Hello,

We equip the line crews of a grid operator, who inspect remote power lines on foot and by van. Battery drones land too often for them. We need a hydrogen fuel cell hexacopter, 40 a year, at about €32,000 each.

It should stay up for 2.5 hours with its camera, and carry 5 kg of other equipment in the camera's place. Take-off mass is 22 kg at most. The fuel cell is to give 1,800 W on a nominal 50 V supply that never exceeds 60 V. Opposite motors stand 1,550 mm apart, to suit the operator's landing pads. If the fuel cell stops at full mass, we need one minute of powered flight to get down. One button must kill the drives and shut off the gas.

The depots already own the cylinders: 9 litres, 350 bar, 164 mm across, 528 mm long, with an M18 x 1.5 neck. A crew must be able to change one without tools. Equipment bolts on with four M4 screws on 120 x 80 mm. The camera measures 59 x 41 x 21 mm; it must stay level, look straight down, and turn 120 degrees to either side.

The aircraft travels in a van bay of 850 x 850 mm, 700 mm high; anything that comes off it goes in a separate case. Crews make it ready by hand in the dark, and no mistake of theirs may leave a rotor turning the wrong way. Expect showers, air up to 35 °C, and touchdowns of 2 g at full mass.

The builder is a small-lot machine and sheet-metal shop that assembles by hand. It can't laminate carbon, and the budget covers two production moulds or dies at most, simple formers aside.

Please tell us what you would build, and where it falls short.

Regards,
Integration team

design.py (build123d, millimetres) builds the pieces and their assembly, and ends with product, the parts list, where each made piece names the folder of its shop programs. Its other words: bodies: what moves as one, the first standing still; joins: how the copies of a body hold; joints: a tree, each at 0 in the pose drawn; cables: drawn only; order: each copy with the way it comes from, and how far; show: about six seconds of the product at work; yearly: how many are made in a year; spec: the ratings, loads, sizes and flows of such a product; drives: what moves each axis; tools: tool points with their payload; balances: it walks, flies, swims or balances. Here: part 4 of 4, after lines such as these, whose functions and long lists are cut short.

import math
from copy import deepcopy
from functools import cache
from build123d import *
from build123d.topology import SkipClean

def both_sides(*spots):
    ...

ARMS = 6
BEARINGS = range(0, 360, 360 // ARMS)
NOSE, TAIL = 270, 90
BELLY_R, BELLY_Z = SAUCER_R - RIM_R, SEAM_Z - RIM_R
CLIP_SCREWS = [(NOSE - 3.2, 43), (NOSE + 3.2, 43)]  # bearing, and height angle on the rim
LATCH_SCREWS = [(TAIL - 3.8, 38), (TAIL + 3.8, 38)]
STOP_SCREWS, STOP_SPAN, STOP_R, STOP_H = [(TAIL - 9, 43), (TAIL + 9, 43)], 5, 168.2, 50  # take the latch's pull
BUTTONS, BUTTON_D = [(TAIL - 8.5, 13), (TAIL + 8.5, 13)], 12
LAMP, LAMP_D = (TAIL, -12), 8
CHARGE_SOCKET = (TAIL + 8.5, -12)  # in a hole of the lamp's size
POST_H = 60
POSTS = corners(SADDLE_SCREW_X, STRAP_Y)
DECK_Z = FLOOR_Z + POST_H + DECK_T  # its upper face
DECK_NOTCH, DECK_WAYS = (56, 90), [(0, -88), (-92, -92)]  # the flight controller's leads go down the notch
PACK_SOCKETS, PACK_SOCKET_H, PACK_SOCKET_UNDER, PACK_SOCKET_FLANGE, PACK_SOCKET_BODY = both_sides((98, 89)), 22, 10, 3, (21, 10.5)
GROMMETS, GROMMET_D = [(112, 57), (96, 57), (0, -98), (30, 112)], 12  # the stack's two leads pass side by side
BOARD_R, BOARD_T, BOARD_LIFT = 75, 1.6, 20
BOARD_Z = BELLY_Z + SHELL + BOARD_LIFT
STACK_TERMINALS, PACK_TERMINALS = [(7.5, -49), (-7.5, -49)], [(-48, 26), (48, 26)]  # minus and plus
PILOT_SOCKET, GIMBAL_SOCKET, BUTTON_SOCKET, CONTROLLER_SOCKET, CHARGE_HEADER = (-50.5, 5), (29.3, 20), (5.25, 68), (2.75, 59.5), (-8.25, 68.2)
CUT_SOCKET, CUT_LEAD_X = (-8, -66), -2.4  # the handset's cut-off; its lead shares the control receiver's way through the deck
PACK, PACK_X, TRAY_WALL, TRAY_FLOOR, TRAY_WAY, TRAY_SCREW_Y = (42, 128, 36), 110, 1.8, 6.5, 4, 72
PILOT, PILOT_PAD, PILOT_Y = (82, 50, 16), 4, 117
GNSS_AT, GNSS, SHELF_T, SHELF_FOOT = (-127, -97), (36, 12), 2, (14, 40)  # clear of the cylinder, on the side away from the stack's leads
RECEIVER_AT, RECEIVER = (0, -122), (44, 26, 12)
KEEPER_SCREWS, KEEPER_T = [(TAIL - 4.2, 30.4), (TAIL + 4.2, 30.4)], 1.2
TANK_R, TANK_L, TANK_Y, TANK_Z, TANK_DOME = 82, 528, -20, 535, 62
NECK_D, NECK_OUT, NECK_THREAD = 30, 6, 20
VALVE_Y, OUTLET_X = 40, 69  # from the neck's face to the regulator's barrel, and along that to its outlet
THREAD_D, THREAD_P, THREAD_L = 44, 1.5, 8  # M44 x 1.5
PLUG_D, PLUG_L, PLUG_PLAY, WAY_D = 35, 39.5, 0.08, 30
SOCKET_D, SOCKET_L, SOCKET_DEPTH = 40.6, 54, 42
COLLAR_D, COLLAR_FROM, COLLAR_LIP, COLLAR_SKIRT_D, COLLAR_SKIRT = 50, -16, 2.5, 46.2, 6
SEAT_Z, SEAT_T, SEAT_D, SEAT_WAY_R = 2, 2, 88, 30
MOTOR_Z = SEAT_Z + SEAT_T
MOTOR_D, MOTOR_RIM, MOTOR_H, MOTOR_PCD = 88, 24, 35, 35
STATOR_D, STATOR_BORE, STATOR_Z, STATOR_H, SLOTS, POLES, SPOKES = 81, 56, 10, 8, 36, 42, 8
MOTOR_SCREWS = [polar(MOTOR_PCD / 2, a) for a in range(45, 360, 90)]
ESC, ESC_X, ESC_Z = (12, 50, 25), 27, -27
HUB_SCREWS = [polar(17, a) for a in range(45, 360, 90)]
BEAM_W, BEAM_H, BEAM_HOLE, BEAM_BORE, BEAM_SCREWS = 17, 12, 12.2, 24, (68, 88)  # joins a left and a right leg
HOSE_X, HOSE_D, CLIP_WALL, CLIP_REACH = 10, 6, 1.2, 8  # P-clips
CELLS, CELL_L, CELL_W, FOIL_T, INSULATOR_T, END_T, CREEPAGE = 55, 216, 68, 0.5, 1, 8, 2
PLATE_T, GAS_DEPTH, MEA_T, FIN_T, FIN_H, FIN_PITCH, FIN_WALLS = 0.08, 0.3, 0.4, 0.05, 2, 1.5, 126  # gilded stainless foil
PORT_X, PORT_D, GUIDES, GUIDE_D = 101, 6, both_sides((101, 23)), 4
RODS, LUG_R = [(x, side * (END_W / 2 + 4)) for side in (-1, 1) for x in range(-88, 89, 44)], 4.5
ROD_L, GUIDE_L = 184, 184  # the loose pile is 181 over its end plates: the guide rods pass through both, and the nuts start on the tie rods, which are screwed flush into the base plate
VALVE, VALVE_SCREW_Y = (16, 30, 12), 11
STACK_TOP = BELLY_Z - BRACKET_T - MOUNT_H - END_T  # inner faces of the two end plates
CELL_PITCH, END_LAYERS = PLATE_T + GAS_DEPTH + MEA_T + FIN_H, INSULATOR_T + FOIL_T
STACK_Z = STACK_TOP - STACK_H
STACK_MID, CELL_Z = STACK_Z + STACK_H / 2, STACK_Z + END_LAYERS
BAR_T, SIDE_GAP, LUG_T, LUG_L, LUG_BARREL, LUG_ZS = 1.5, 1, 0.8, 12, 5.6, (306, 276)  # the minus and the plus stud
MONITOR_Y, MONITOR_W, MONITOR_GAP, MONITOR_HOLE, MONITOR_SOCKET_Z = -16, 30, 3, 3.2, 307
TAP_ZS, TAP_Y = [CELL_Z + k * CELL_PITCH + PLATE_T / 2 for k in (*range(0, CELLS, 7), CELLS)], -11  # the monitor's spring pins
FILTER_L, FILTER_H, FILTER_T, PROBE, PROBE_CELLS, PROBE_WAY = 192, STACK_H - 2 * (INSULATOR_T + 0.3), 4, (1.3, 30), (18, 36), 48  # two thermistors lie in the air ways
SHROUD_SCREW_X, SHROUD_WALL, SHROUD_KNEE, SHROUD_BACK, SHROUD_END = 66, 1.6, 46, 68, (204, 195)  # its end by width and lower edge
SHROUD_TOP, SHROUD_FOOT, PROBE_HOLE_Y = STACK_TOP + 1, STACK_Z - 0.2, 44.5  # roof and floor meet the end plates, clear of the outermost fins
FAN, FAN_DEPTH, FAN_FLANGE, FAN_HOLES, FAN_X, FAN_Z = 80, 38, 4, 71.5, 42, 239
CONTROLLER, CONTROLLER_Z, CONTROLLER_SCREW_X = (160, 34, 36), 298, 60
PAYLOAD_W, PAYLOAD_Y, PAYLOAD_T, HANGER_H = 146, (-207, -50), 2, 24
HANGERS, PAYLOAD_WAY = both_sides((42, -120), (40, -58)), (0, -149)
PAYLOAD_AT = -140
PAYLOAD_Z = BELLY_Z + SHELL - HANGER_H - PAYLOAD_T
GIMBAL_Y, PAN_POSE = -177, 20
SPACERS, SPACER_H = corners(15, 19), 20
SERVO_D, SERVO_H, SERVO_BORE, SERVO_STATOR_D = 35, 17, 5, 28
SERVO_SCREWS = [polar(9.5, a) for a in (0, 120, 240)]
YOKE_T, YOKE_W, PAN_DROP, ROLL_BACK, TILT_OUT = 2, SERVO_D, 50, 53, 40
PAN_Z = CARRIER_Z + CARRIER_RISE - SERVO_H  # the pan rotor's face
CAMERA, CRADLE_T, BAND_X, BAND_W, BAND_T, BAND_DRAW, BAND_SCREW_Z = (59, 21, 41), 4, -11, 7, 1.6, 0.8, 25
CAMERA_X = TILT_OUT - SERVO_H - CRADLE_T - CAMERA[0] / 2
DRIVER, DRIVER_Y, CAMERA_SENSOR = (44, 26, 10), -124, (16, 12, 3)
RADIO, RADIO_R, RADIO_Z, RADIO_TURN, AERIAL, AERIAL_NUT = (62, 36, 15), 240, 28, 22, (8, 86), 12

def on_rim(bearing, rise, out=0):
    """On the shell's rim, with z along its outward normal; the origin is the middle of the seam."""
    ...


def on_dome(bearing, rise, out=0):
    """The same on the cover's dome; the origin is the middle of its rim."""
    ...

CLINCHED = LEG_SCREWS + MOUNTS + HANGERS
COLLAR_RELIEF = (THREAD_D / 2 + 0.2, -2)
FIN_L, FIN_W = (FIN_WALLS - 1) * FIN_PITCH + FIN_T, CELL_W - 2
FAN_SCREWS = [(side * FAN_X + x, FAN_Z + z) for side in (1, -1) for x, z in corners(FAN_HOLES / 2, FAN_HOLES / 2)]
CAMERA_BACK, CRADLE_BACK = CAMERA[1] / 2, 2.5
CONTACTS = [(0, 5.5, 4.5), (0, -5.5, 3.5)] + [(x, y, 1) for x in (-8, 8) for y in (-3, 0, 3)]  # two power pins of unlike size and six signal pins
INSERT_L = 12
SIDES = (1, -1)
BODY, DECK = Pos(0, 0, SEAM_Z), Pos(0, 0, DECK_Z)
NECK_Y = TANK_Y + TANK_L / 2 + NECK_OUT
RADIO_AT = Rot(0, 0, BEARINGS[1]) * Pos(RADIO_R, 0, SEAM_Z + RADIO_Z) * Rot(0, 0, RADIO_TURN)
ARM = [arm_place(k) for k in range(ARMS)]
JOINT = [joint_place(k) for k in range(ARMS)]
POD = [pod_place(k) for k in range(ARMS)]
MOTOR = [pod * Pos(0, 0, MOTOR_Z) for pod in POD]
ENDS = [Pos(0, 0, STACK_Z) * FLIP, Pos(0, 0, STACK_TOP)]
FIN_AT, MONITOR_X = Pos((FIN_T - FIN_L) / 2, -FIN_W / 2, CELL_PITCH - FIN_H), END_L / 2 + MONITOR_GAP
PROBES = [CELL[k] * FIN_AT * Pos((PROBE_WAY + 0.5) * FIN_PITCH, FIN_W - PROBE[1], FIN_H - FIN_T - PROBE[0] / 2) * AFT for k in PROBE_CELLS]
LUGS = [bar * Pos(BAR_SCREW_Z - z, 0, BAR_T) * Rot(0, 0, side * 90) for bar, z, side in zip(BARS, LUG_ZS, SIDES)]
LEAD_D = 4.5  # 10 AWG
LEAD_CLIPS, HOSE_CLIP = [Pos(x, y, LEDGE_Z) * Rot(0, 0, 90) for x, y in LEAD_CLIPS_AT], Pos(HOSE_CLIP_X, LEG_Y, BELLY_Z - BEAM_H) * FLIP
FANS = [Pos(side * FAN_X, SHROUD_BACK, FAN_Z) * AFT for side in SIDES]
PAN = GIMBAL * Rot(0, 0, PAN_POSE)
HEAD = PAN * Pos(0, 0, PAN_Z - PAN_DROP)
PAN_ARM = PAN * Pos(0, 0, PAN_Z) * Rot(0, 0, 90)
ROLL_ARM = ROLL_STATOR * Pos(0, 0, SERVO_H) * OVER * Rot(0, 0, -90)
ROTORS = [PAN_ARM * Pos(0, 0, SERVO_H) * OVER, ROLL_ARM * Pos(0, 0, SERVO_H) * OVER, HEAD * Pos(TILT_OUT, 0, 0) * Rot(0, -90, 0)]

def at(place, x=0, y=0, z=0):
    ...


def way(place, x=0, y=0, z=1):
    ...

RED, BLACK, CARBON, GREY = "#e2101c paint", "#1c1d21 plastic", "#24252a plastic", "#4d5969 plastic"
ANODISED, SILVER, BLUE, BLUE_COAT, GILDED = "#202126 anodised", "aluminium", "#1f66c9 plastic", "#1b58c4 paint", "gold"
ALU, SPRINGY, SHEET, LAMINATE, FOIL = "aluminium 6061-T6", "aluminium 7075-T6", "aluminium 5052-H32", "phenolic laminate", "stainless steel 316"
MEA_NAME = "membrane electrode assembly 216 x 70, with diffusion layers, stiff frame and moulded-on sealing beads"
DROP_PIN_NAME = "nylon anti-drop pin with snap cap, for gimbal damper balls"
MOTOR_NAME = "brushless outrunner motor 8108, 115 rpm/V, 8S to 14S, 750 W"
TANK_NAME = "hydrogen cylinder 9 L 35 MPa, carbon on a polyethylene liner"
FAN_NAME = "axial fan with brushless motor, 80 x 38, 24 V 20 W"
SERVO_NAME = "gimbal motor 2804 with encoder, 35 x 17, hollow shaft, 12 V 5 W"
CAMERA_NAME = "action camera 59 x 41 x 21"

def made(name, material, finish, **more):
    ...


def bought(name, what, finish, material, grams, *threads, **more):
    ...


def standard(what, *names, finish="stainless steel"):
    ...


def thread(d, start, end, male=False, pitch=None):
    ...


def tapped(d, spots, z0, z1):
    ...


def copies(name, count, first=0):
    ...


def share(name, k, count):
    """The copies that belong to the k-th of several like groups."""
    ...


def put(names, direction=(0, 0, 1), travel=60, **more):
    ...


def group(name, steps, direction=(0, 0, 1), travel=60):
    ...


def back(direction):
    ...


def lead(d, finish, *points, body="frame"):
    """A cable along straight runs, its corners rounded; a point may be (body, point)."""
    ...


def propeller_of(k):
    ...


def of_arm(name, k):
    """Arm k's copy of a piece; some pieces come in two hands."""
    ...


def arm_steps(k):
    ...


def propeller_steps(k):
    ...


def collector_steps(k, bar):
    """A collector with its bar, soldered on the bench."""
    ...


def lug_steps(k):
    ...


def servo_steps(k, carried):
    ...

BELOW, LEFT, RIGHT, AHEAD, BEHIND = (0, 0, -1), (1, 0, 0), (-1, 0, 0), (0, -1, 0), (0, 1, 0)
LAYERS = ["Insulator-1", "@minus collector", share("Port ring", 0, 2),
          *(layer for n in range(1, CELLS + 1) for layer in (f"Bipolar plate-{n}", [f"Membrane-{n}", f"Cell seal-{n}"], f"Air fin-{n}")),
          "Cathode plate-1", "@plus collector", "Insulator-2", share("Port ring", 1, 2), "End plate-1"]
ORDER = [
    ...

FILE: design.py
    *group("fuel cell", [
        put("Base plate-1"), put(copies("Guide rod", 2), travel=20),
        {"group": "minus collector", "steps": [*group("soldered collector", collector_steps(0, "Bus bar-1")), put("Bar liner-1", RIGHT, 10)]},
        {"group": "plus collector", "steps": collector_steps(1, "Plus bar-1")},
        *(put(name, travel=GUIDE_L - round(k * CELL_PITCH / 3.1)) for k, name in enumerate(LAYERS[:-1])),
        put(copies("Stack thermistor", len(PROBES)), BEHIND, 40), put("Air filter-1", AHEAD, 10), put(copies("Rod sleeve", 10), travel=20), put(LAYERS[-1], travel=30),
        put(copies("Tie rod", 10), travel=200), put(copies("Rod nut", 10), travel=20),  # drawn down crosswise, a turn at a time, once the rods' threadlocker has set
        put("Bar washer-1", travel=15), *lug_steps(0), *lug_steps(1), put("Monitor spacer-1", LEFT, 10),
        *group("monitor", [put("Cell monitor-1"), put(copies("Spring pin", len(TAP_ZS)), RIGHT, 10)], LEFT, 20), put("Monitor clip-1", BELOW, 15), put(copies("Monitor screw", 2), LEFT, 20),
        put("Purge valve-1", BELOW, 20), put(copies("Valve screw", 2), BELOW, 20), put("Inlet valve-1", travel=20), put(copies("Valve screw", 2, 2), travel=20),
        *group("fans", [put("Shroud-1"), put(copies("Lead clip", 3), travel=10), put(copies("P-clip screw", 3, 1), travel=15), put(copies("P-clip nut", 3), BELOW, 10),
                        put(["Fan frame-1", "Fan rotor-1"], BEHIND, 20), put(["Fan frame-2", "Fan rotor-2"], BEHIND, 20),
                        *(put(f"Fan nut-{k + 1}", (0, 0, math.copysign(1, z - FAN_Z)), 15) for k, (x, z) in enumerate(FAN_SCREWS)), put(copies("Fan screw", 8), AHEAD, 50),
                        put("Stack controller-1", BEHIND, 20), put(copies("Controller screw", 2), AHEAD, 50)], BEHIND, 30),
        put(copies("Shroud screw", 4), BEHIND, 20), put(copies("Stack bracket", 2), travel=20), put(copies("Bracket screw", 4), travel=20),
        put(copies("Rubber mount", 4), travel=20), put(copies("Mount sleeve", 4), travel=30)], BELOW, 100),
    put(copies("Mount washer", 4), BELOW, 10), put(copies("Mount screw", 4), BELOW, 40), put(copies("Hanger", 4), BELOW, 20),
    *group("gimbal", [
        put("Pan carrier-1"), *servo_steps(0, "Pan arm-1"), put("Cable bush-1", way(ROTORS[0]), 10), *servo_steps(1, "Roll arm-1"), put("Cable bush-2", way(ROTORS[1]), 10),
        *servo_steps(2, "Camera cradle-1"), put("Camera sensor-1", way(HEAD, *BEHIND), 8),
        put(copies("Damper ball", 4), travel=20),
        *group("damper plate", [put("Damper plate-1"), put(copies("Spacer", 4)), put(copies("Spacer screw", 4), BELOW, 15)], travel=20),
        put(copies("Drop pin", 2), BELOW, 35), put(copies("Drop pin cap", 2), travel=10),
        put(["Camera-1", "Camera lens-1"], way(HEAD, *AHEAD), 30), put("Camera band-1", way(HEAD, *AHEAD), 30), put(copies("Band screw", 2), way(HEAD, *AHEAD), 30),
        *group("payload plate", [put("Payload plate-1"), put(copies("Clinch nut", 4, len(CLINCHED)), travel=10), put("Grommet-5", BELOW, 10), put("Gimbal controller-1", travel=10)], travel=20),
        put(copies("Spacer screw", 4, 4), travel=15)], BELOW, 60),
    put(copies("Hanger screw", 4), BELOW, 20),
    put(copies("Saddle", 2)), put(copies("Deck screw", len(POSTS)), travel=110),  # once all leads are on the power board
    put(copies("Battery", 2)), {"put": copies("Battery strap", 2), "in_place": "threaded"}, put("Cover gasket-1"),
    *group("cover", [put("Cover-1"), put("Keeper-1", way(on_dome(TAIL, 30)), 15), *(put(f"Keeper screw-{k + 1}", way(on_dome(*spot)), 15) for k, spot in enumerate(KEEPER_SCREWS)),
                     *(put(f"Keeper nut-{k + 1}", back(way(on_dome(*spot))), 10) for k, spot in enumerate(KEEPER_SCREWS)),
                     put(copies("Cradle pad", 2))], travel=80),
    *(step for k, spot in enumerate(STOP_SCREWS) for step in (put(f"Cover stop-{k + 1}", way(on_rim(*spot)), 20), put(f"Stop screw-{k + 1}", way(on_rim(*spot)), 20))),
    put("Nose clip-1", AHEAD, 20), *(put(f"Clip screw-{k + 1}", way(on_rim(*spot)), 20) for k, spot in enumerate(CLIP_SCREWS)),
    put("Latch-1", way(on_rim(TAIL, 38)), 20), *(put(f"Latch screw-{k + 1}", way(on_rim(*spot)), 20) for k, spot in enumerate(LATCH_SCREWS)),
    *group("cylinder", [put(["Cylinder-1", "Cylinder liner-1", "Cylinder boss-1"]), put("Regulator-1", BEHIND, 30)], travel=100),
    {"put": copies("Cylinder strap", 2), "in_place": "threaded"},  # they lie open under the saddles, come up through the slots with the cover, and are closed here
    *(step for k in range(ARMS) for step in arm_steps(k)), *(step for k in range(ARMS) for step in propeller_steps(k))]

# Supply rails; all minus poles are common, and every switch and fuse lies in a plus line
#   Stack, 33.3 to 55 V, 54 A: collectors -> bus bar and plus bar -> ring lugs -> 10 AWG pair -> screw terminals of the power board -> 80 A of fuses, shunts, load switch, ideal diode -> bus.
#   Reserve, two 9S 2000 mAh packs side by side, 33.3 V and 37.2 V full, 133 Wh, 200 A: an XT90 and a 10 AWG pair each -> screw terminals -> 160 A of fuses, switch, ideal diode -> bus.
#     The stack alone feeds the bus up to 1630 W. Above that the two share it, and the stack takes on more as the reserve runs down: at 1800 W (54 A, 33.3 V) about half is left.
#     There the flight controller limits the thrust to hover and lands.
#   Charger, 1.9 A and trimmed to 37.4 V, into the packs ahead of their switch: from the bus when that is over 40 V, or from the charge socket (42 to 48 V) with the aircraft off and the bus dead.
#   Bus, 30 to 55 V, with surge diodes: one 14 AWG pair an arm (21 A peak) -> arm contacts -> speed controller (it freewheels, and feeds nothing back) -> three phase leads -> motor.
#   12 V, 1 A, from the power board: gimbal controller -> pan, roll and tilt motors with their encoders, the camera and its inertial sensor.
#   5 V, 2 A, from the power board, on two 3 A contacts each way: flight controller -> satellite receiver, control receiver, radio, safety button, status lamp.
#   Bus, 3 A fuse -> stack controller -> two fans (24 V), inlet valve and regulator's valve (both shut when unpowered) and purge valve (12 V), pressure sensor, cell monitor (5 V, isolated) and two thermistors.
#     Its load contact closes the stack's switch once the cells are up. At 75 C, a low cell group (as under overload) or low gas pressure it opens that switch first, and then shuts the inlet valve;
#     the reserve carries the aircraft down.
# Signals: flight controller -> one twisted pair an arm -> speed controller; CAN to the stack controller; serial to the gimbal.
#   It reads stack current, bus voltage and reserve voltage from the power board, against a ground contact of their own, and corrects its compass by that current.
# Stop: the power button opens the switches of stack and reserve, and so cuts all drives and the gas; the safety button disarms the speed controllers.
#   The handset's guarded button does the same: control receiver -> latch on the power board, fed by the packs through the power button, which alone clears it.
PLUS, MINUS, SIGNAL = "red rubber", "black rubber", "grey rubber"
PLUG_AT, PLUG_Z, PIN_Y, XT90_Y = BOARD_R - 14, BOARD_Z + BOARD_T + 3, CONTACTS[0][1], 5.5
BOARD_TOP, PILOT_Z, DRIVER_Z = BOARD_Z + BOARD_T, DECK_Z + PILOT_PAD + PILOT[2] / 2, PAYLOAD_Z + PAYLOAD_T + DRIVER[2] / 2 + 1
LOW_Z, PACK_Z, MID_Z, STACK_LEAD_Z, HIGH_Z, LOOM_Z = (BOARD_TOP + rise for rise in (12, 17, 22, 27, 33, 36))  # levels of the leads between board and deck
POLES_AT = ((1, PLUS), (-1, MINUS))
CONTROLLER_END, CONTROLLER_MID = CONTROLLER[0] / 2, SHROUD_BACK + CONTROLLER[2] / 2
CONTROLLER_BACK, VALVE_Z = SHROUD_BACK + CONTROLLER[2], STACK_TOP + END_T + VALVE[2] / 2 + 1
LEAD_EYE, HOSE_Z = at(LEAD_CLIPS[0], CLIP_REACH, 0, LEAD_D / 2 + CLIP_WALL + 0.1), BELLY_Z - BEAM_H - HOSE_D / 2 - CLIP_WALL
LUG_ENDS = [at(place, LUG_L, 0, LUG_BARREL / 2) for place in LUGS]
VALVE_MOUTH = (PORT_X - 16, 0, END_T + VALVE[2] / 2 + 1)
PURGE_Z, FRONT_LEAD_Y, OVER_HOSE_Z = STACK_Z - END_T - 9, RODS[0][1] - LUG_R - 2, VALVE_Z + HOSE_D / 2 + 2
REAR_X, REAR_Y = GROMMETS[3]
CAMERA_SIDE, SENSOR_Y = CAMERA_X + CAMERA[0] / 2, CAMERA_BACK + CRADLE_BACK + CAMERA_SENSOR[2] / 2
FRONT_Y, DRIVER_BACK, DRIVER_FRONT = GROMMETS[2][1], DRIVER_Y + DRIVER[1] / 2, DRIVER_Y - DRIVER[1] / 2


def to_board(spot, z):
    return (*spot, z), (*spot, BOARD_TOP)


def to_pilot(x, z, end=-1):
    """The last run of a signal lead: up the deck's notch to the flight controller's front, or past the deck's rim to its back."""
    face = PILOT_Y + end * PILOT[1] / 2
    way_up = face + (14 if end > 0 else -10)
    return (x, way_up, z), (x, way_up, PILOT_Z), (x, face, PILOT_Z)


def to_controller(side, z):
    return (side * (CONTROLLER_END + 22), CONTROLLER_MID, z), (side * CONTROLLER_END, CONTROLLER_MID, z)


def arm_leads(k):
    turn, arm, joint, pod = Rot(0, 0, BEARINGS[k]), ARM[k], JOINT[k], POD[k]
    twist, slot, level = arm * Rot(90 * (k % 2), 0, 0), (18, 22, -22, -18, -14, 14)[k], MID_Z if k in (1, 2) else LOOM_Z
    inlet, outlet, face = -SOCKET_DEPTH - INSERT_L, INSERT_L - PLUG_L, ESC_X - ESC[0] / 2

    def inward(y, z):
        return at(arm, -220, y, z), at(twist, -160, y, z), at(joint, -100, y, z), at(joint, inlet, y, z)

    def outward(y, z):
        return at(joint, outlet, y, z), at(joint, 60, y, z), at(twist, 160, y, z), at(arm, 260, y, z)

    return [
        *(lead(3.2, colour, at(turn, PLUG_AT, 3.6 * s, PLUG_Z), at(turn, 105, 3.6 * s, PLUG_Z), *inward(PIN_Y * s, 0)) for s, colour in POLES_AT),
        lead(2.4, SIGNAL, *to_pilot(slot, level)[::-1], at(turn, 58, 0, level), at(arm, -280, 0, 8), *inward(0, 8)),
        *(lead(3.2, colour, *outward(PIN_Y * s, 0), at(pod, -80, 2.5 * s, -7), at(pod, face, 2.5 * s, -7)) for s, colour in POLES_AT),
        lead(2.4, SIGNAL, *outward(0, 8), at(pod, -80, 0, -3), at(pod, face, 0, -3)),
        *(lead(2.2, colour, at(pod, SEAT_WAY_R + 1, y, ESC_Z + ESC[2]), at(pod, SEAT_WAY_R + 1, y, MOTOR_Z + STATOR_Z - 2.5)) for y, colour in ((-5.6, PLUS), (0, MINUS), (5.6, "yellow rubber")))]


def pack_leads(side):
    """From a pack to its plug, and from the deck's socket to the board: one lead to the terminal on its own side, one across."""
    (x, y), (far, near) = PACK_SOCKETS[side < 0], PACK_TERMINALS[::side]
    colours, top, under, across_z = (PLUS, MINUS)[::side], DECK_Z + TRAY_FLOOR + PACK[2], DECK_Z - PACK_SOCKET_UNDER, PACK_Z + 2.5 * side
    return [
        *(lead(LEAD_D, colour, (x + side * u, PACK[1] / 2, top - 3), (x + side * u, y, top - 3), (x + side * u, y, DECK_Z + PACK_SOCKET_H)) for u, colour in zip((XT90_Y, -XT90_Y), colours)),
        lead(LEAD_D, colours[0], (x + side * XT90_Y, y, under), (x + side * XT90_Y, y, PACK_Z), (side * 78, 48, PACK_Z), *to_board((near[0] + side * 2.5, near[1]), PACK_Z)),
        lead(LEAD_D, colours[1], (x - side * XT90_Y, y, under), (x - side * XT90_Y, y, PACK_Z), (side * 69, 46, PACK_Z), (side * 54, 36, PACK_Z), (side * 22, 34, across_z), *to_board((far[0] + side * 2.5, far[1]), across_z))]


CABLES = [
    *(cable for k in range(ARMS) for cable in arm_leads(k)), *(cable for side in SIDES for cable in pack_leads(side)),
    lead(LEAD_D, MINUS, LUG_ENDS[0], (LUG_ENDS[0][0] - 1, GROMMETS[0][1], LUG_ZS[0]), (*GROMMETS[0], BELLY_Z), (*GROMMETS[0], STACK_LEAD_Z), (76, 27, STACK_LEAD_Z), (2.5, -18, STACK_LEAD_Z),
         *to_board(STACK_TERMINALS[0], STACK_LEAD_Z)),
    lead(LEAD_D, PLUS, LUG_ENDS[1], (LUG_ENDS[1][0], 50, LUG_ZS[1]), (-113, *LEAD_EYE[1:]), (60, *LEAD_EYE[1:]), (*GROMMETS[1], LEAD_EYE[2]), (*GROMMETS[1], STACK_LEAD_Z), (73, 31, STACK_LEAD_Z),
         (-2.5, -15, STACK_LEAD_Z), *to_board(STACK_TERMINALS[1], STACK_LEAD_Z)),
    *(lead(1.8, colour, at(BODY * on_rim(*CHARGE_SOCKET, -16), y=1.25 * s), at(BODY * on_rim(*CHARGE_SOCKET, -36), y=1.25 * s), *to_board((CHARGE_HEADER[0] - 1.25 * s, CHARGE_HEADER[1]), MID_Z))
      for s, colour in POLES_AT),
    lead(3, PLUS, *to_board(CONTROLLER_SOCKET, STACK_LEAD_Z)[::-1], (4, 116, PACK_Z), (REAR_X, REAR_Y + 2.4, LOW_Z - 6), (REAR_X, REAR_Y + 2.4, CONTROLLER_Z - 8),
         (REAR_X, CONTROLLER_BACK, CONTROLLER_Z - 8)),
    lead(3, SIGNAL, *to_board(PILOT_SOCKET, HIGH_Z)[::-1], *to_pilot(-10, HIGH_Z)),
    lead(2.5, PLUS, *to_board(GIMBAL_SOCKET, LOW_Z)[::-1], (0, -30, LOW_Z), (-2, FRONT_Y, LOW_Z), (-2, FRONT_Y, DRIVER_Z), (-2, DRIVER_BACK, DRIVER_Z)),
    lead(2.5, SIGNAL, (2, DRIVER_BACK, DRIVER_Z), (2, FRONT_Y, DRIVER_Z), (2, FRONT_Y, HIGH_Z), *to_pilot(5, HIGH_Z)),
    lead(2.5, SIGNAL, (GNSS_AT[0] + GNSS[0] / 2, GNSS_AT[1], DECK_Z + 7), (*DECK_WAYS[1], DECK_Z + 7), (*DECK_WAYS[1], HIGH_Z), (-55, -40, HIGH_Z), *to_pilot(-5, HIGH_Z)),
    lead(2, SIGNAL, (0, RECEIVER_AT[1] + RECEIVER[1] / 2, DECK_Z + 8), (*DECK_WAYS[0], DECK_Z + 8), (*DECK_WAYS[0], LOOM_Z), *to_pilot(0, LOOM_Z)),
    lead(1.5, SIGNAL, (CUT_LEAD_X, RECEIVER_AT[1] + RECEIVER[1] / 2, DECK_Z + 8), (CUT_LEAD_X, DECK_WAYS[0][1], DECK_Z + 8), (CUT_LEAD_X, DECK_WAYS[0][1], MID_Z), *to_board(CUT_SOCKET, MID_Z)),
    lead(2.5, PLUS, at(BODY * on_rim(*BUTTONS[0], -20)), at(BODY * on_rim(*BUTTONS[0], -32)), (10, 130, LOW_Z - 2), *to_board(BUTTON_SOCKET, LOW_Z)),
    lead(2, SIGNAL, at(BODY * on_rim(*BUTTONS[1], -20)), *to_pilot(-23, 394, 1)),
    *(lead(1.4, colour, at(BODY * on_rim(*LAMP, -12), y=-s), *to_pilot(s, 387, 1)) for s, colour in POLES_AT),
    lead(3, MINUS, at(RADIO_AT, -RADIO[0] / 2 - 4, -7, 7.5), (133, 158, 421), (146, 141, 392), (137, 133, 356), (108, 116, 330), (REAR_X + 2, REAR_Y - 1, 322), (REAR_X + 2, REAR_Y - 1, MID_Z), *to_pilot(36, MID_Z, 1)),

    lead(2.5, MINUS, (REAR_X - 2, CONTROLLER_BACK, CONTROLLER_Z), (REAR_X - 2, REAR_Y - 0.5, CONTROLLER_Z), (REAR_X - 2, REAR_Y - 0.5, MID_Z), *to_pilot(31, MID_Z, 1)),
    lead(3, MINUS, (7, NECK_Y + 18, TANK_Z + 22), (48, NECK_Y + 14, TANK_Z + 24), (86, 296, 505), (76, 300, 462), (20, 255, 455), (-14, 215, 425), (-14, 205, 355), (-14, 160, CONTROLLER_Z), (-14, CONTROLLER_BACK, CONTROLLER_Z)),
    lead(HOSE_D, "#d9c53c plastic", (OUTLET_X, NECK_Y + VALVE_Y, TANK_Z - 18), (OUTLET_X, NECK_Y + VALVE_Y, 490), (22, 280, 470), (20, 258, 385), (HOSE_X, 215, 375), (HOSE_X, 175, HOSE_Z),
         (HOSE_X, 58, HOSE_Z), (22, 38, VALVE_Z), (22, 0, VALVE_Z), (PORT_X - 18, 0, VALVE_Z)),  # the hydrogen hose
    lead(2, MINUS, (PORT_X + VALVE[0] / 2, 0, VALVE_Z), (120, 0, VALVE_Z), (111, 32, VALVE_Z), (106, 52, VALVE_Z), (106, 60, CONTROLLER_Z + 9), *to_controller(1, CONTROLLER_Z + 9)),
    lead(3, MINUS, (-PORT_X, 3 - VALVE_SCREW_Y, PURGE_Z), (-PORT_X, -32, PURGE_Z), *((x, FRONT_LEAD_Y, z) for x, z in ((-76, 152), (-20, 155), (20, 165), (50, 190), (88, 243), (98, 300), (98, OVER_HOSE_Z))),
         (94, -26, OVER_HOSE_Z), (74, -10, OVER_HOSE_Z), (78, 16, OVER_HOSE_Z), (100, 46, OVER_HOSE_Z), (102, 55, 316), (104, 66, CONTROLLER_Z + 13), *to_controller(1, CONTROLLER_Z + 13)),  # the purge valve's
    lead(2.5, MINUS, (MONITOR_X + BOARD_T, MONITOR_Y, MONITOR_SOCKET_Z), (124, MONITOR_Y, MONITOR_SOCKET_Z), (123, 54, CONTROLLER_Z + 5), *to_controller(1, CONTROLLER_Z + 5)),
    *(lead(1.2, SIGNAL, at(probe, z=PROBE[1]), at(probe, z=PROBE[1] + PROBE_HOLE_Y - FIN_W / 2), (-96, PROBE_HOLE_Y, STACK_MID + s), (-115 + s, PROBE_HOLE_Y, STACK_MID + s), *to_controller(-1, CONTROLLER_Z + s))
      for probe, s in zip(PROBES, (-1, 1))),
    *(lead(2, MINUS, (side * FAN_X, SHROUD_BACK + FAN_DEPTH, FAN_Z + 8), (side * FAN_X, CONTROLLER_BACK + 11, FAN_Z + 8), (side * FAN_X, CONTROLLER_BACK + 11, CONTROLLER_Z - 8), (side * FAN_X, CONTROLLER_BACK, CONTROLLER_Z - 8)) for side in SIDES),
    lead(1.5, MINUS, (2, DRIVER_FRONT, DRIVER_Z), (2, PAYLOAD_WAY[1], DRIVER_Z), (2, PAYLOAD_WAY[1], PAYLOAD_Z - 10), (2, GIMBAL_Y + 2, PAYLOAD_Z - 10), (2, GIMBAL_Y + 2, PAN_Z + SERVO_H)),
    lead(1.5, MINUS, (0, DRIVER_FRONT, DRIVER_Z), (*PAYLOAD_WAY, DRIVER_Z), (*PAYLOAD_WAY, PAYLOAD_Z - 10), (0, GIMBAL_Y, PAYLOAD_Z - 10), ("pan", at(PAN, 0, 0, PAN_Z - 7)), ("pan", at(PAN, 0, ROLL_BACK - 2.5, PAN_Z - 7)),
         ("pan", at(HEAD, 0, ROLL_BACK - 2.5, SERVO_D / 2))),
    lead(1.5, MINUS, ("pan", at(HEAD, 0, ROLL_BACK - 1)), at(HEAD, 0, ROLL_BACK - SERVO_H - 6), at(HEAD, TILT_OUT - 2.5, ROLL_BACK - SERVO_H - 6), at(HEAD, TILT_OUT - 2.5, SERVO_D / 2), body="roll"),
    lead(1.5, MINUS, ("roll", at(HEAD, TILT_OUT - 1, -0.8)), at(HEAD, CAMERA_SIDE, -0.8), body="tilt"),
    lead(1, SIGNAL, ("roll", at(HEAD, TILT_OUT - 1, 0.6)), at(HEAD, CAMERA_SIDE + 0.8, 0.6), at(HEAD, CAMERA_SIDE + 0.8, SENSOR_Y), at(HEAD, CAMERA_SENSOR[0] / 2, SENSOR_Y), body="tilt")]

ROTOR_NAMES, FAN_NAMES, GIMBAL_NAMES = [f"rotor {k + 1}" for k in range(ARMS)], ["fan 1", "fan 2"], ["pan", "roll", "tilt"]


def spin(turns):
    return {**{name: (-360 if k % 2 else 360) * turns for k, name in enumerate(ROTOR_NAMES)}, **{name: 540 * turns for name in FAN_NAMES}}


product = {
    "name": "Hydrogen fuel cell hexacopter, 1550 mm",
    "yearly": 40,
    "pieces": {
        **made("Lower shell", "PC", RED), **made("Upper shell", "PC", RED), **made("Cover", "PC", "#30333b paint"),
        **made("Seam lap", "PA12", BLACK), **made("Nose lap", "PA12", BLACK), **made("Tail lap", "PA12", BLACK), **made("Nose clip", "PA12", BLACK),
        **made("Doubler", SHEET, SILVER), **made("Spar shoe", ALU, SILVER), **made("Spar", ALU, SILVER), **made("Deck", SHEET, ANODISED),
        **made("Cover stop", "PA12", BLACK), **made("Receiver shelf", "PA12", BLACK), **made("Power board", "FR4", "green"), **made("Saddle", "PA12", BLACK),
        **made("Battery tray", "PA12", BLACK), **made("Damping pad", "foam", "grey foam"), **made("Radio shoe", "PA12", BLACK),
        **made("Cover gasket", "foam", "black foam"), **made("Cradle pad", "rubber EPDM", "black rubber"),
        **made("Stub socket CCW", ALU, ANODISED, threads=[thread(THREAD_D, (0, 0, 0), (0, 0, -THREAD_L), True, THREAD_P)]),
        **made("Stub socket CW", ALU, ANODISED, threads=[thread(THREAD_D, (0, 0, 0), (0, 0, -THREAD_L), True, THREAD_P)]),
        **made("Collar", ALU, "#2c2e34 anodised", threads=[thread(THREAD_D, (0, 0, COLLAR_FROM + COLLAR_SKIRT), (0, 0, COLLAR_RELIEF[1]), False, THREAD_P)]),
        **made("Arm spigot CCW", ALU, ANODISED), **made("Arm spigot CW", ALU, ANODISED), **made("Arm tube", ALU, RED), **made("Pod", "PC", RED), **made("Motor seat", SHEET, ANODISED),
        **made("Clamp disc", SHEET, "#66707e anodised"),
        **made("Leg beam", SPRINGY, ANODISED), **made("Leg", SPRINGY, ANODISED), **made("Tee", "PA12", BLACK), **made("Skid", SPRINGY, "#33373f anodised"), **made("Foot", "foam", "#303136 foam"),
        **made("End plate", ALU, SILVER), **made("Base plate", ALU, SILVER), **made("Insulator", "silicone", "black rubber"), **made("Collector", "copper", GILDED), **made("Bar liner", "silicone", "black rubber"),
        **made("Bipolar plate", FOIL, GILDED), **made("Cathode plate", FOIL, GILDED), **made("Air fin", FOIL, GILDED), **made("Air filter", "foam", "#141518 foam"),
        **made("Rod sleeve", "PVC", BLUE), **made("Bus bar", "copper", BLUE_COAT), **made("Plus bar", "copper", BLUE_COAT),
        **made("Cell monitor", "FR4", "green"), **made("Monitor clip", "PA12", BLUE), **made("Shroud", "PA12", BLACK), **made("Stack bracket", SHEET, ANODISED),
        **made("Payload plate", SHEET, ANODISED), **made("Damper plate", LAMINATE, CARBON), **made("Pan carrier", "PA12", BLACK), **made("Pan arm", SHEET, ANODISED),
        **made("Roll arm", SHEET, ANODISED), **made("Camera cradle", "PA12", BLACK), **made("Camera band", "PA12", BLACK),
        **bought("Motor base", MOTOR_NAME, ANODISED, "aluminium", 36, *tapped(4, MOTOR_SCREWS, 0, 6)), **bought("Motor stator", MOTOR_NAME, "copper", "copper", 118),
        **bought("Motor bell", MOTOR_NAME, ANODISED, "aluminium", 54, *tapped(3, HUB_SCREWS, MOTOR_H, MOTOR_H - 5)), **bought("Motor magnets", MOTOR_NAME, "nickel", "steel", 28),
        **bought("Motor bearing", MOTOR_NAME, "steel", "steel", 7), **bought("Motor circlip", MOTOR_NAME, "blackened steel", "steel", 0.5),
        **bought("Propeller CCW", "carbon propeller 29 x 12, balanced, anticlockwise", GREY, "carbon fibre", 100), **bought("Propeller CW", "carbon propeller 29 x 12, balanced, clockwise", GREY, "carbon fibre", 100),
        **bought("Speed controller", "brushless speed controller 40 A, 24 to 75 V, potted in a finned case, freewheeling without regeneration", ANODISED, "aluminium", 48),
        **bought("Arm plug", "keyed round connector plug, 2 x 40 A and 6 signal pins", BLACK, "PA6", 12), **bought("Arm receptacle", "keyed round connector receptacle, 2 x 40 A and 6 signal contacts, floating", BLACK, "PA6", 12),
        **bought("Cylinder", TANK_NAME, "#26292f paint", "carbon fibre", 2300), **bought("Cylinder liner", TANK_NAME, "white plastic", "HDPE", 400),
        **bought("Cylinder boss", TANK_NAME, SILVER, "aluminium", 100, thread(18, (0, 0, 0), (0, 0, -24), False, 1.5)),
        **bought("Regulator", "hydrogen cylinder valve with regulator, relief device, pressure sensor and normally closed outlet valve 12 V 2 W on one plug, M18 x 1.5, 350 bar to 0.7 bar", SILVER, "aluminium", 285, thread(18, (0, 0, 0), (0, -NECK_THREAD, 0), True, 1.5)),
        **bought("Cylinder strap", "hook-and-loop cinch strap 22 x 900 with ring", "#1e1f23 fabric", "fabric", 22), **bought("Battery strap", "hook-and-loop strap 20 x 250", "black fabric", "fabric", 5),
        **bought("Battery", "lithium polymer pack 9S 33.3 V 2000 mAh 50C with balancing protection board and thermistor", "#2a4f9a plastic", "plastic", 420),
        **bought("Battery connector", "XT90 anti-spark panel socket with its plug", "yellow plastic", "PA6", 20),
        **bought("Ring lug", "ring terminal M3 for 10 AWG", "nickel", "copper", 1.5), **bought("Spring pin", "spring contact pin with flat head 2.5, 5 mm free and 4 mm at work", "brass", "brass", 0.1),
        **bought("Lug boot", "silicone terminal boot for an M3 stud and 10 AWG", "black rubber", "silicone", 0.6),
        **bought("Bar washer", "nylon washer 3.2 x 7 x 1", "white plastic", "PA6", 0.04),
        **bought("Lead clip", "nylon P-clip 4.5", BLACK, "PA6", 0.6), **bought("Hose clip", "nylon P-clip 6", BLACK, "PA6", 0.7),
        **bought("Monitor spacer", "nylon spacer 3.2 x 7 x 3", "white plastic", "PA6", 0.1), **bought("Compression limiter", "aluminium spacer 4.2 x 6 x 3", SILVER, "aluminium", 0.1),
        **bought("Locking pellet", "urethane thread-locking pellet 3.3 x 2", "black rubber", "rubber", 0.03),
        **bought("Flight controller", "flight controller with inertial sensors and barometer, 5 V 3 W", BLACK, "plastic", 60),
        **bought("Satellite receiver", "satellite receiver with compass, 5 V 0.5 W", BLACK, "plastic", 18), **bought("Control receiver", "radio control receiver 2.4 GHz, 5 V 0.5 W", BLACK, "plastic", 15),
        **bought("Radio", "telemetry radio with stub antenna, 5 V 2 W", BLACK, "aluminium", 55),
        **bought("Power button", "latching push button 12 mm, 60 V 2 A, IP67", "stainless steel", "steel", 8, thread(BUTTON_D, (0, 0, 0), (0, 0, -12), True, 0.75)),
        **bought("Safety button", "momentary push button 12 mm, 60 V 2 A, IP67", "stainless steel", "steel", 8, thread(BUTTON_D, (0, 0, 0), (0, 0, -12), True, 0.75)),
        **bought("Button nut", "panel nut M12 x 0.75", "nickel", "brass", 1.5, thread(BUTTON_D, (0, 0, 0), (0, 0, 2.5), False, 0.75)),
        **bought("Status lamp", "panel lamp 8 mm with dome, LED 5 V 0.3 W", "white plastic", "PC", 3, thread(LAMP_D, (0, 0, 0), (0, 0, -12), True, 0.75)),
        **bought("Charge socket", "panel DC socket 8 mm with cap, 48 V 5 A, IP67", BLACK, "brass", 4, thread(LAMP_D, (0, 0, 0), (0, 0, -12), True, 0.75)),
        **bought("Lamp nut", "panel nut M8 x 0.75", "nickel", "brass", 1, thread(LAMP_D, (0, 0, 0), (0, 0, 2.5), False, 0.75)),
        **bought("Latch", "toggle latch 45 mm", "stainless steel", "steel", 14), **bought("Keeper", "keeper for toggle latch 45 mm", "stainless steel", "steel", 4),
        **bought("Grommet", "rubber grommet 8 x 12 for 2 mm panel", "black rubber", "rubber", 0.8), **bought("Skid plug", "rubber end plug for tube 10 x 2", "black rubber", "rubber", 0.7),
        **bought("Pod rivet", "blind rivet 3 x 8, aluminium, ISO 15981", SILVER, "aluminium", 0.25, set=True),
        **bought("Skid ring", "nylon spacer ring 10.2 x 14 x 5", "white plastic", "PA6", 0.4), **bought("Cable bush", "rubber cable bush 4 x 6 with flange", "black rubber", "rubber", 0.1),
        **bought("Membrane", MEA_NAME, "#101012 plastic", "polymer", 11.8), **bought("Cell seal", MEA_NAME, "black rubber", "silicone", 0.2),
        **bought("Stack thermistor", "thermistor probe 10 k, 1.3 x 30, in a polyimide sleeve", "#b5651d plastic", "polymer", 0.3),
        **bought("Guide rod", f"glass fibre rod {GUIDE_D} x {GUIDE_L}", "#d8d2a8 plastic", "glass fibre", 4.4),
        **bought("Inlet valve", "manifold solenoid valve for hydrogen, normally closed, 12 V 2 W", BLACK, "aluminium", 22),
        **bought("Purge valve", "manifold solenoid purge valve for hydrogen, normally closed, 12 V 2 W", BLACK, "aluminium", 22),
        **bought("Fan frame", FAN_NAME, BLACK, "PBT", 115), **bought("Fan rotor", FAN_NAME, BLACK, "PBT", 40),
        **bought("Stack controller", "fuel cell controller with CAN, fan and valve outputs, load contact, thermistor inputs, heat cut-out and isolated monitor port, 24 to 75 V 50 W", BLACK, "aluminium", 160, *tapped(4, both_sides((CONTROLLER_SCREW_X, 0)), 0, 8)),
        **bought("Rubber mount", "rubber through-bolt mount 18 x 21 for a 12 mm hole", "black rubber", "rubber", 3.5),
        **bought("Mount sleeve", "aluminium spacer 4.2 x 8 x 23", SILVER, "aluminium", 2.3), **bought("Mount washer", "snubbing washer 4.3 x 18 x 1.5", "stainless steel", "steel", 2.8),
        **bought("Deck post", "hexagon spacer M4 x 60, tapped through", SILVER, "aluminium", 5, *tapped(4, [(0, 0)], 0, POST_H)),
        **bought("Hanger", f"hexagon spacer M4 x {HANGER_H} with stud", ANODISED, "aluminium", 2.5, *tapped(4, [(0, 0)], 0, HANGER_H / 2), thread(4, (0, 0, HANGER_H), (0, 0, HANGER_H + 8), True)),
        **bought("Spacer", "hexagon spacer M3 x 20, tapped through", ANODISED, "aluminium", 1, *tapped(3, [(0, 0)], 0, SPACER_H)),
        **bought("Bar screw", "nylon cap screw M3 x 8", BLACK, "PA6", 0.2, thread(3, (0, 0, 0), (0, 0, -8), True)),
        **bought("Gimbal controller", "three-axis gimbal controller, 12 V 10 W", BLACK, "plastic", 18), **bought("Damper ball", "silicone damper ball 16 x 17", "white plastic", "silicone", 2),
        **bought("Drop pin", DROP_PIN_NAME, BLACK, "PA6", 0.3), **bought("Drop pin cap", DROP_PIN_NAME, BLACK, "PA6", 0.1),
        **bought("Camera sensor", "inertial sensor of the gimbal controller, 5 V 0.1 W", BLACK, "plastic", 1.5),
        **bought("Gimbal stator", SERVO_NAME, ANODISED, "aluminium", 22, *tapped(2, SERVO_SCREWS, 0, 4)), **bought("Gimbal rotor", SERVO_NAME, ANODISED, "aluminium", 16, *tapped(2, SERVO_SCREWS, SERVO_H, SERVO_H - 3.8)),
        **bought("Camera", CAMERA_NAME, "#c4c5c2 plastic", "plastic", 76), **bought("Camera lens", CAMERA_NAME, BLACK, "plastic", 8),
        # Screws that go into tapped metal are bought with a nylon locking patch, as liquid threadlocker cracks PC; it isn't drawn
        **standard("ISO7380 M2.5x6", "Stub screw"), **standard("ISO7380 M2.5x4", "Tube screw"), **standard("ISO7380 M3x8", "Keeper screw", "Spacer screw", "Board screw", "Shroud screw"),
        **standard("ISO7380 M3x10", "Monitor screw", "P-clip screw", "Connector screw"), **standard("ISO7380 M3x18", "Tee screw"), **standard("ISO7380 M3x20", "Propeller screw"), **standard("ISO7380 M3x22", "Leg screw"),
        **standard("ISO7380 M4x8", "Controller screw", "Hanger screw", "Upper shoe screw", "Tray screw"), **standard("ISO7380 M4x14", "Lower shoe screw", "Post screw", "Deck screw", "Fan screw"),
        **standard("ISO4762 M2x5", "Stator screw", "Rotor screw"), **standard("ISO4762 M2.5x10", "Valve screw"), **standard("ISO4762 M4x10", "Bracket screw"),
        **standard("ISO4762 M4x12", "Motor screw"), **standard("ISO4762 M4x20", "Beam screw"), **standard("ISO4762 M4x30", "Mount screw"), **standard("ISO7089 M4", "Motor washer"),
        **standard("TAPPING 2.9x13", "Clip screw", "Latch screw", "Stop screw"), **standard("TAPPING 2.2x9.5", "Band screw"),
        **standard("ISO10511 M3", "Tee nut", "Lug nut", "P-clip nut", "Connector nut", "Keeper nut", "Leg nut", "Rod nut"), **standard("ISO10511 M4", "Fan nut"),
        **standard("CLINCH M4", "Clinch nut", "Tray nut"), **standard("STUD M3x8", "Terminal stud"),
        **standard("STANDOFF M3x20", "Board standoff"), **standard(f"ROD M3x{ROD_L}", "Tie rod"), **standard("ISO2338 3x5", "Key pin"), **standard("ISO2338 3x14", "Hub pin"), **standard("ISO2338 2x4", "Insert pin"),
        **standard("ORING 6.5x1.8", "Port ring", finish="black rubber"), **standard("ORING 32.5x1.5", "O-ring", finish="black rubber")},
    "bodies": {
        "frame": ["Lower shell-1"],
        **{name: [f"{piece}-{k + 1}" for piece in ("Motor bell", "Motor magnets", "Motor circlip", "Clamp disc")] + [propeller_of(k)] + share("Propeller screw", k, 4) + share("Hub pin", k, 2) for k, name in enumerate(ROTOR_NAMES)},
        **{name: [f"Fan rotor-{k + 1}"] for k, name in enumerate(FAN_NAMES)},
        "pan": ["Gimbal rotor-1", "Pan arm-1", "Cable bush-1", "Gimbal stator-2", *share("Rotor screw", 0, 3), *share("Stator screw", 1, 3)],
        "roll": ["Gimbal rotor-2", "Roll arm-1", "Cable bush-2", "Gimbal stator-3", *share("Rotor screw", 1, 3), *share("Stator screw", 2, 3)],
        "tilt": ["Gimbal rotor-3", "Camera cradle-1", "Camera-1", "Camera lens-1", "Camera band-1", "Camera sensor-1", *share("Rotor screw", 2, 3), *copies("Band screw", 2)]},
    "joins": [
        ["Upper shell-1", "Lower shell-1", "glue"], ["Doubler-1", "Lower shell-1", "glue"], ["Cover gasket-1", "Upper shell-1", "glue"],
        *([name, half, "glue"] for name in copies("Seam lap", 4) + ["Nose lap-1", "Tail lap-1"] + [of_arm("Stub socket", k) for k in range(ARMS)] for half in ("Lower shell-1", "Upper shell-1")),
        *([name, "Doubler-1", "press"] for name in copies("Clinch nut", len(CLINCHED)) + copies("Board standoff", 6)),
        *([name, "Deck-1", "press"] for name in copies("Tray nut", 4)), *([name, "Payload plate-1", "press"] for name in copies("Clinch nut", 4, len(CLINCHED))),
        *([name, "Lower shell-1", "snap"] for name in copies("Grommet", len(GROMMETS))), ["Grommet-5", "Payload plate-1", "snap"], *([f"Grommet-{n}", "Deck-1", "snap"] for n in (6, 7)),
        *([name, f"Stack bracket-{k // 2 + 1}", "snap"] for k, name in enumerate(copies("Rubber mount", 4))),
        *([name, "Deck-1", "glue"] for name in ("Damping pad-1", "Receiver shelf-1", "Control receiver-1")), ["Flight controller-1", "Damping pad-1", "glue"],
        ["Satellite receiver-1", "Receiver shelf-1", "glue"], ["Camera sensor-1", "Camera cradle-1", "glue"],
        ["Radio shoe-1", "Upper shell-1", "glue"], ["Radio-1", "Radio shoe-1", "glue"], ["Gimbal controller-1", "Payload plate-1", "glue"],
        *([name, "Cover-1", "glue"] for name in copies("Cradle pad", 2)),
        *([f"Cylinder strap-{n}", held, "tie"] for n in (1, 2) for held in ("Cylinder-1", f"Saddle-{n}")),
        *([f"Battery strap-{n}", f"{held}-{n}", "tie"] for n in (1, 2) for held in ("Battery", "Battery tray")),
        *([of_arm(a, k), of_arm(b, k), how] for k in range(ARMS) for a, b, how in (
            ("Arm receptacle", "Stub socket", "glue"), ("Arm plug", "Arm spigot", "glue"), ("Arm spigot", "Arm tube", "glue"),
            ("Arm tube", "Pod", "glue"), ("Pod rivet", "Arm tube", "stake"), ("Speed controller", "Pod", "glue"), ("Locking pellet", "Stub socket", "press"), ("Spar", "Spar shoe", "glue"), ("Spar", "Stub socket", "glue"))),
        *([name, of_arm(held, k), "press"] for k in range(ARMS) for name, held in zip(share("Insert pin", k, 2), ("Stub socket", "Arm spigot"))),
        *([name, of_arm(held, k), "press"] for k in range(ARMS) for pins, held in (("Key pin", "Arm spigot"), ("Hub pin", "Motor bell")) for name in share(pins, k, 2)),
        *([name, f"Air fin-{k + 1}", "glue"] for name, k in zip(copies("Stack thermistor", len(PROBES)), PROBE_CELLS)),
        ["Drop pin-1", "Damper ball-1", "press"], ["Drop pin-2", "Damper ball-4", "press"], *([f"Drop pin cap-{n}", f"Drop pin-{n}", "snap"] for n in (1, 2)),
        *(join for k in range(4) for join in ([f"Tee-{k + 1}", f"Leg-{k + 1}", "clamp"], [f"Tee-{k + 1}", f"Skid-{k // 2 + 1}", "clamp"], [f"Skid ring-{k + 1}", f"Skid-{k // 2 + 1}", "glue"],
                                              [f"Foot-{k + 1}", f"Skid-{k // 2 + 1}", "press"], [f"Skid plug-{k + 1}", f"Skid-{k // 2 + 1}", "press"])),
        *([name, "Base plate-1", "glue"] for name in copies("Guide rod", 2) + copies("Rod sleeve", len(RODS))),
        ["Cable bush-1", "Pan arm-1", "press"], ["Cable bush-2", "Roll arm-1", "press"],
        *(join for n, bar in ((1, "Bus bar-1"), (2, "Plus bar-1"))
          for join in ([f"Terminal stud-{n}", bar, "press"], [bar, f"Collector-{n}", "solder"], [f"Lug boot-{n}", f"Ring lug-{n}", "press"])), ["Bar liner-1", "Bus bar-1", "glue"],
        *([name, "Cell monitor-1", "solder"] for name in copies("Spring pin", len(TAP_ZS))),
        *([name, held, "snap"] for name in copies("Damper ball", 4) for held in ("Pan carrier-1", "Damper plate-1"))],
    "joints": [
        *({"name": name, "type": "hinge", "on": "frame", "moves": name, "at": at(place), "axis": way(place)} for name, place in zip(ROTOR_NAMES + FAN_NAMES, MOTOR + FANS)),
        {"name": "pan", "type": "hinge", "on": "frame", "moves": "pan", "at": at(PAN_ARM), "axis": [0, 0, 1], "range": [-150 - PAN_POSE, 150 - PAN_POSE]},
        {"name": "roll", "type": "hinge", "on": "pan", "moves": "roll", "at": at(ROLL_ARM), "axis": way(HEAD, *AHEAD), "range": [-40, 40]},
        {"name": "tilt", "type": "hinge", "on": "roll", "moves": "tilt", "at": at(HEAD, TILT_OUT - SERVO_H), "axis": way(HEAD, *RIGHT), "range": [-120, 30]}],
    "drives": [
        *({"joint": name, "by": [f"Motor stator-{k + 1}", f"Motor bell-{k + 1}"], "rated": 1.5, "peak": 2, "speed": 18000} for k, name in enumerate(ROTOR_NAMES)),
        *({"joint": name, "by": [f"Fan frame-{k + 1}", f"Fan rotor-{k + 1}"], "rated": 0.015, "peak": 0.03, "speed": 48000} for k, name in enumerate(FAN_NAMES)),
        *({"joint": name, "by": [f"Gimbal stator-{k + 1}", f"Gimbal rotor-{k + 1}"], "rated": 0.035, "peak": 0.06, "speed": 120} for k, name in enumerate(GIMBAL_NAMES))],
    "tools": [{"on": "Payload plate-1", "at": [0, PAYLOAD_AT, PAYLOAD_Z], "payload_kg": 5}],
    "balances": True,
    "cables": CABLES,
    "order": ORDER,
    "show": [
        {"move": spin(1), "seconds": 1.2},
        {"move": {**spin(4), "pan": -90, "tilt": -40}, "seconds": 1.4, "steady": True},
        {"move": {**spin(8), "pan": 70, "roll": 25, "tilt": -85}, "seconds": 1.6, "steady": True},
        {"move": {**spin(11), "pan": 0, "roll": -20, "tilt": 15}, "seconds": 1.2, "steady": True},
        {"move": {**spin(12), "roll": 0, "tilt": 0}, "seconds": 0.8}],
    "spec": {
        "grams": 15500,
        "size": [None, None, 610], "volts": 50, "watts": 1800,
        "run_hours": 2.5,  # without payload, on 1.5 kW; the stack alone lifts 19 kg, and at 22 kg (2.2 kW) the reserve adds 400 to 570 W for 8 minutes, and half of it is kept for the landing
        "loads": [{"on": "Motor seat-1", "newtons": 60, "way": way(MOTOR[0])}],  # full thrust; the six arms are alike
        "flows": [
            {"of": "hydrogen", "bar": 350, "in": [0, NECK_Y - NECK_THREAD + 2, TANK_Z], "out": [OUTLET_X, NECK_Y + VALVE_Y, TANK_Z - 16], "bore": 2},
            {"of": "hydrogen", "bar": 0.7, "in": at(ENDS[1], *VALVE_MOUTH), "out": at(ENDS[0], *VALVE_MOUTH), "bore": GAS_DEPTH}]}}
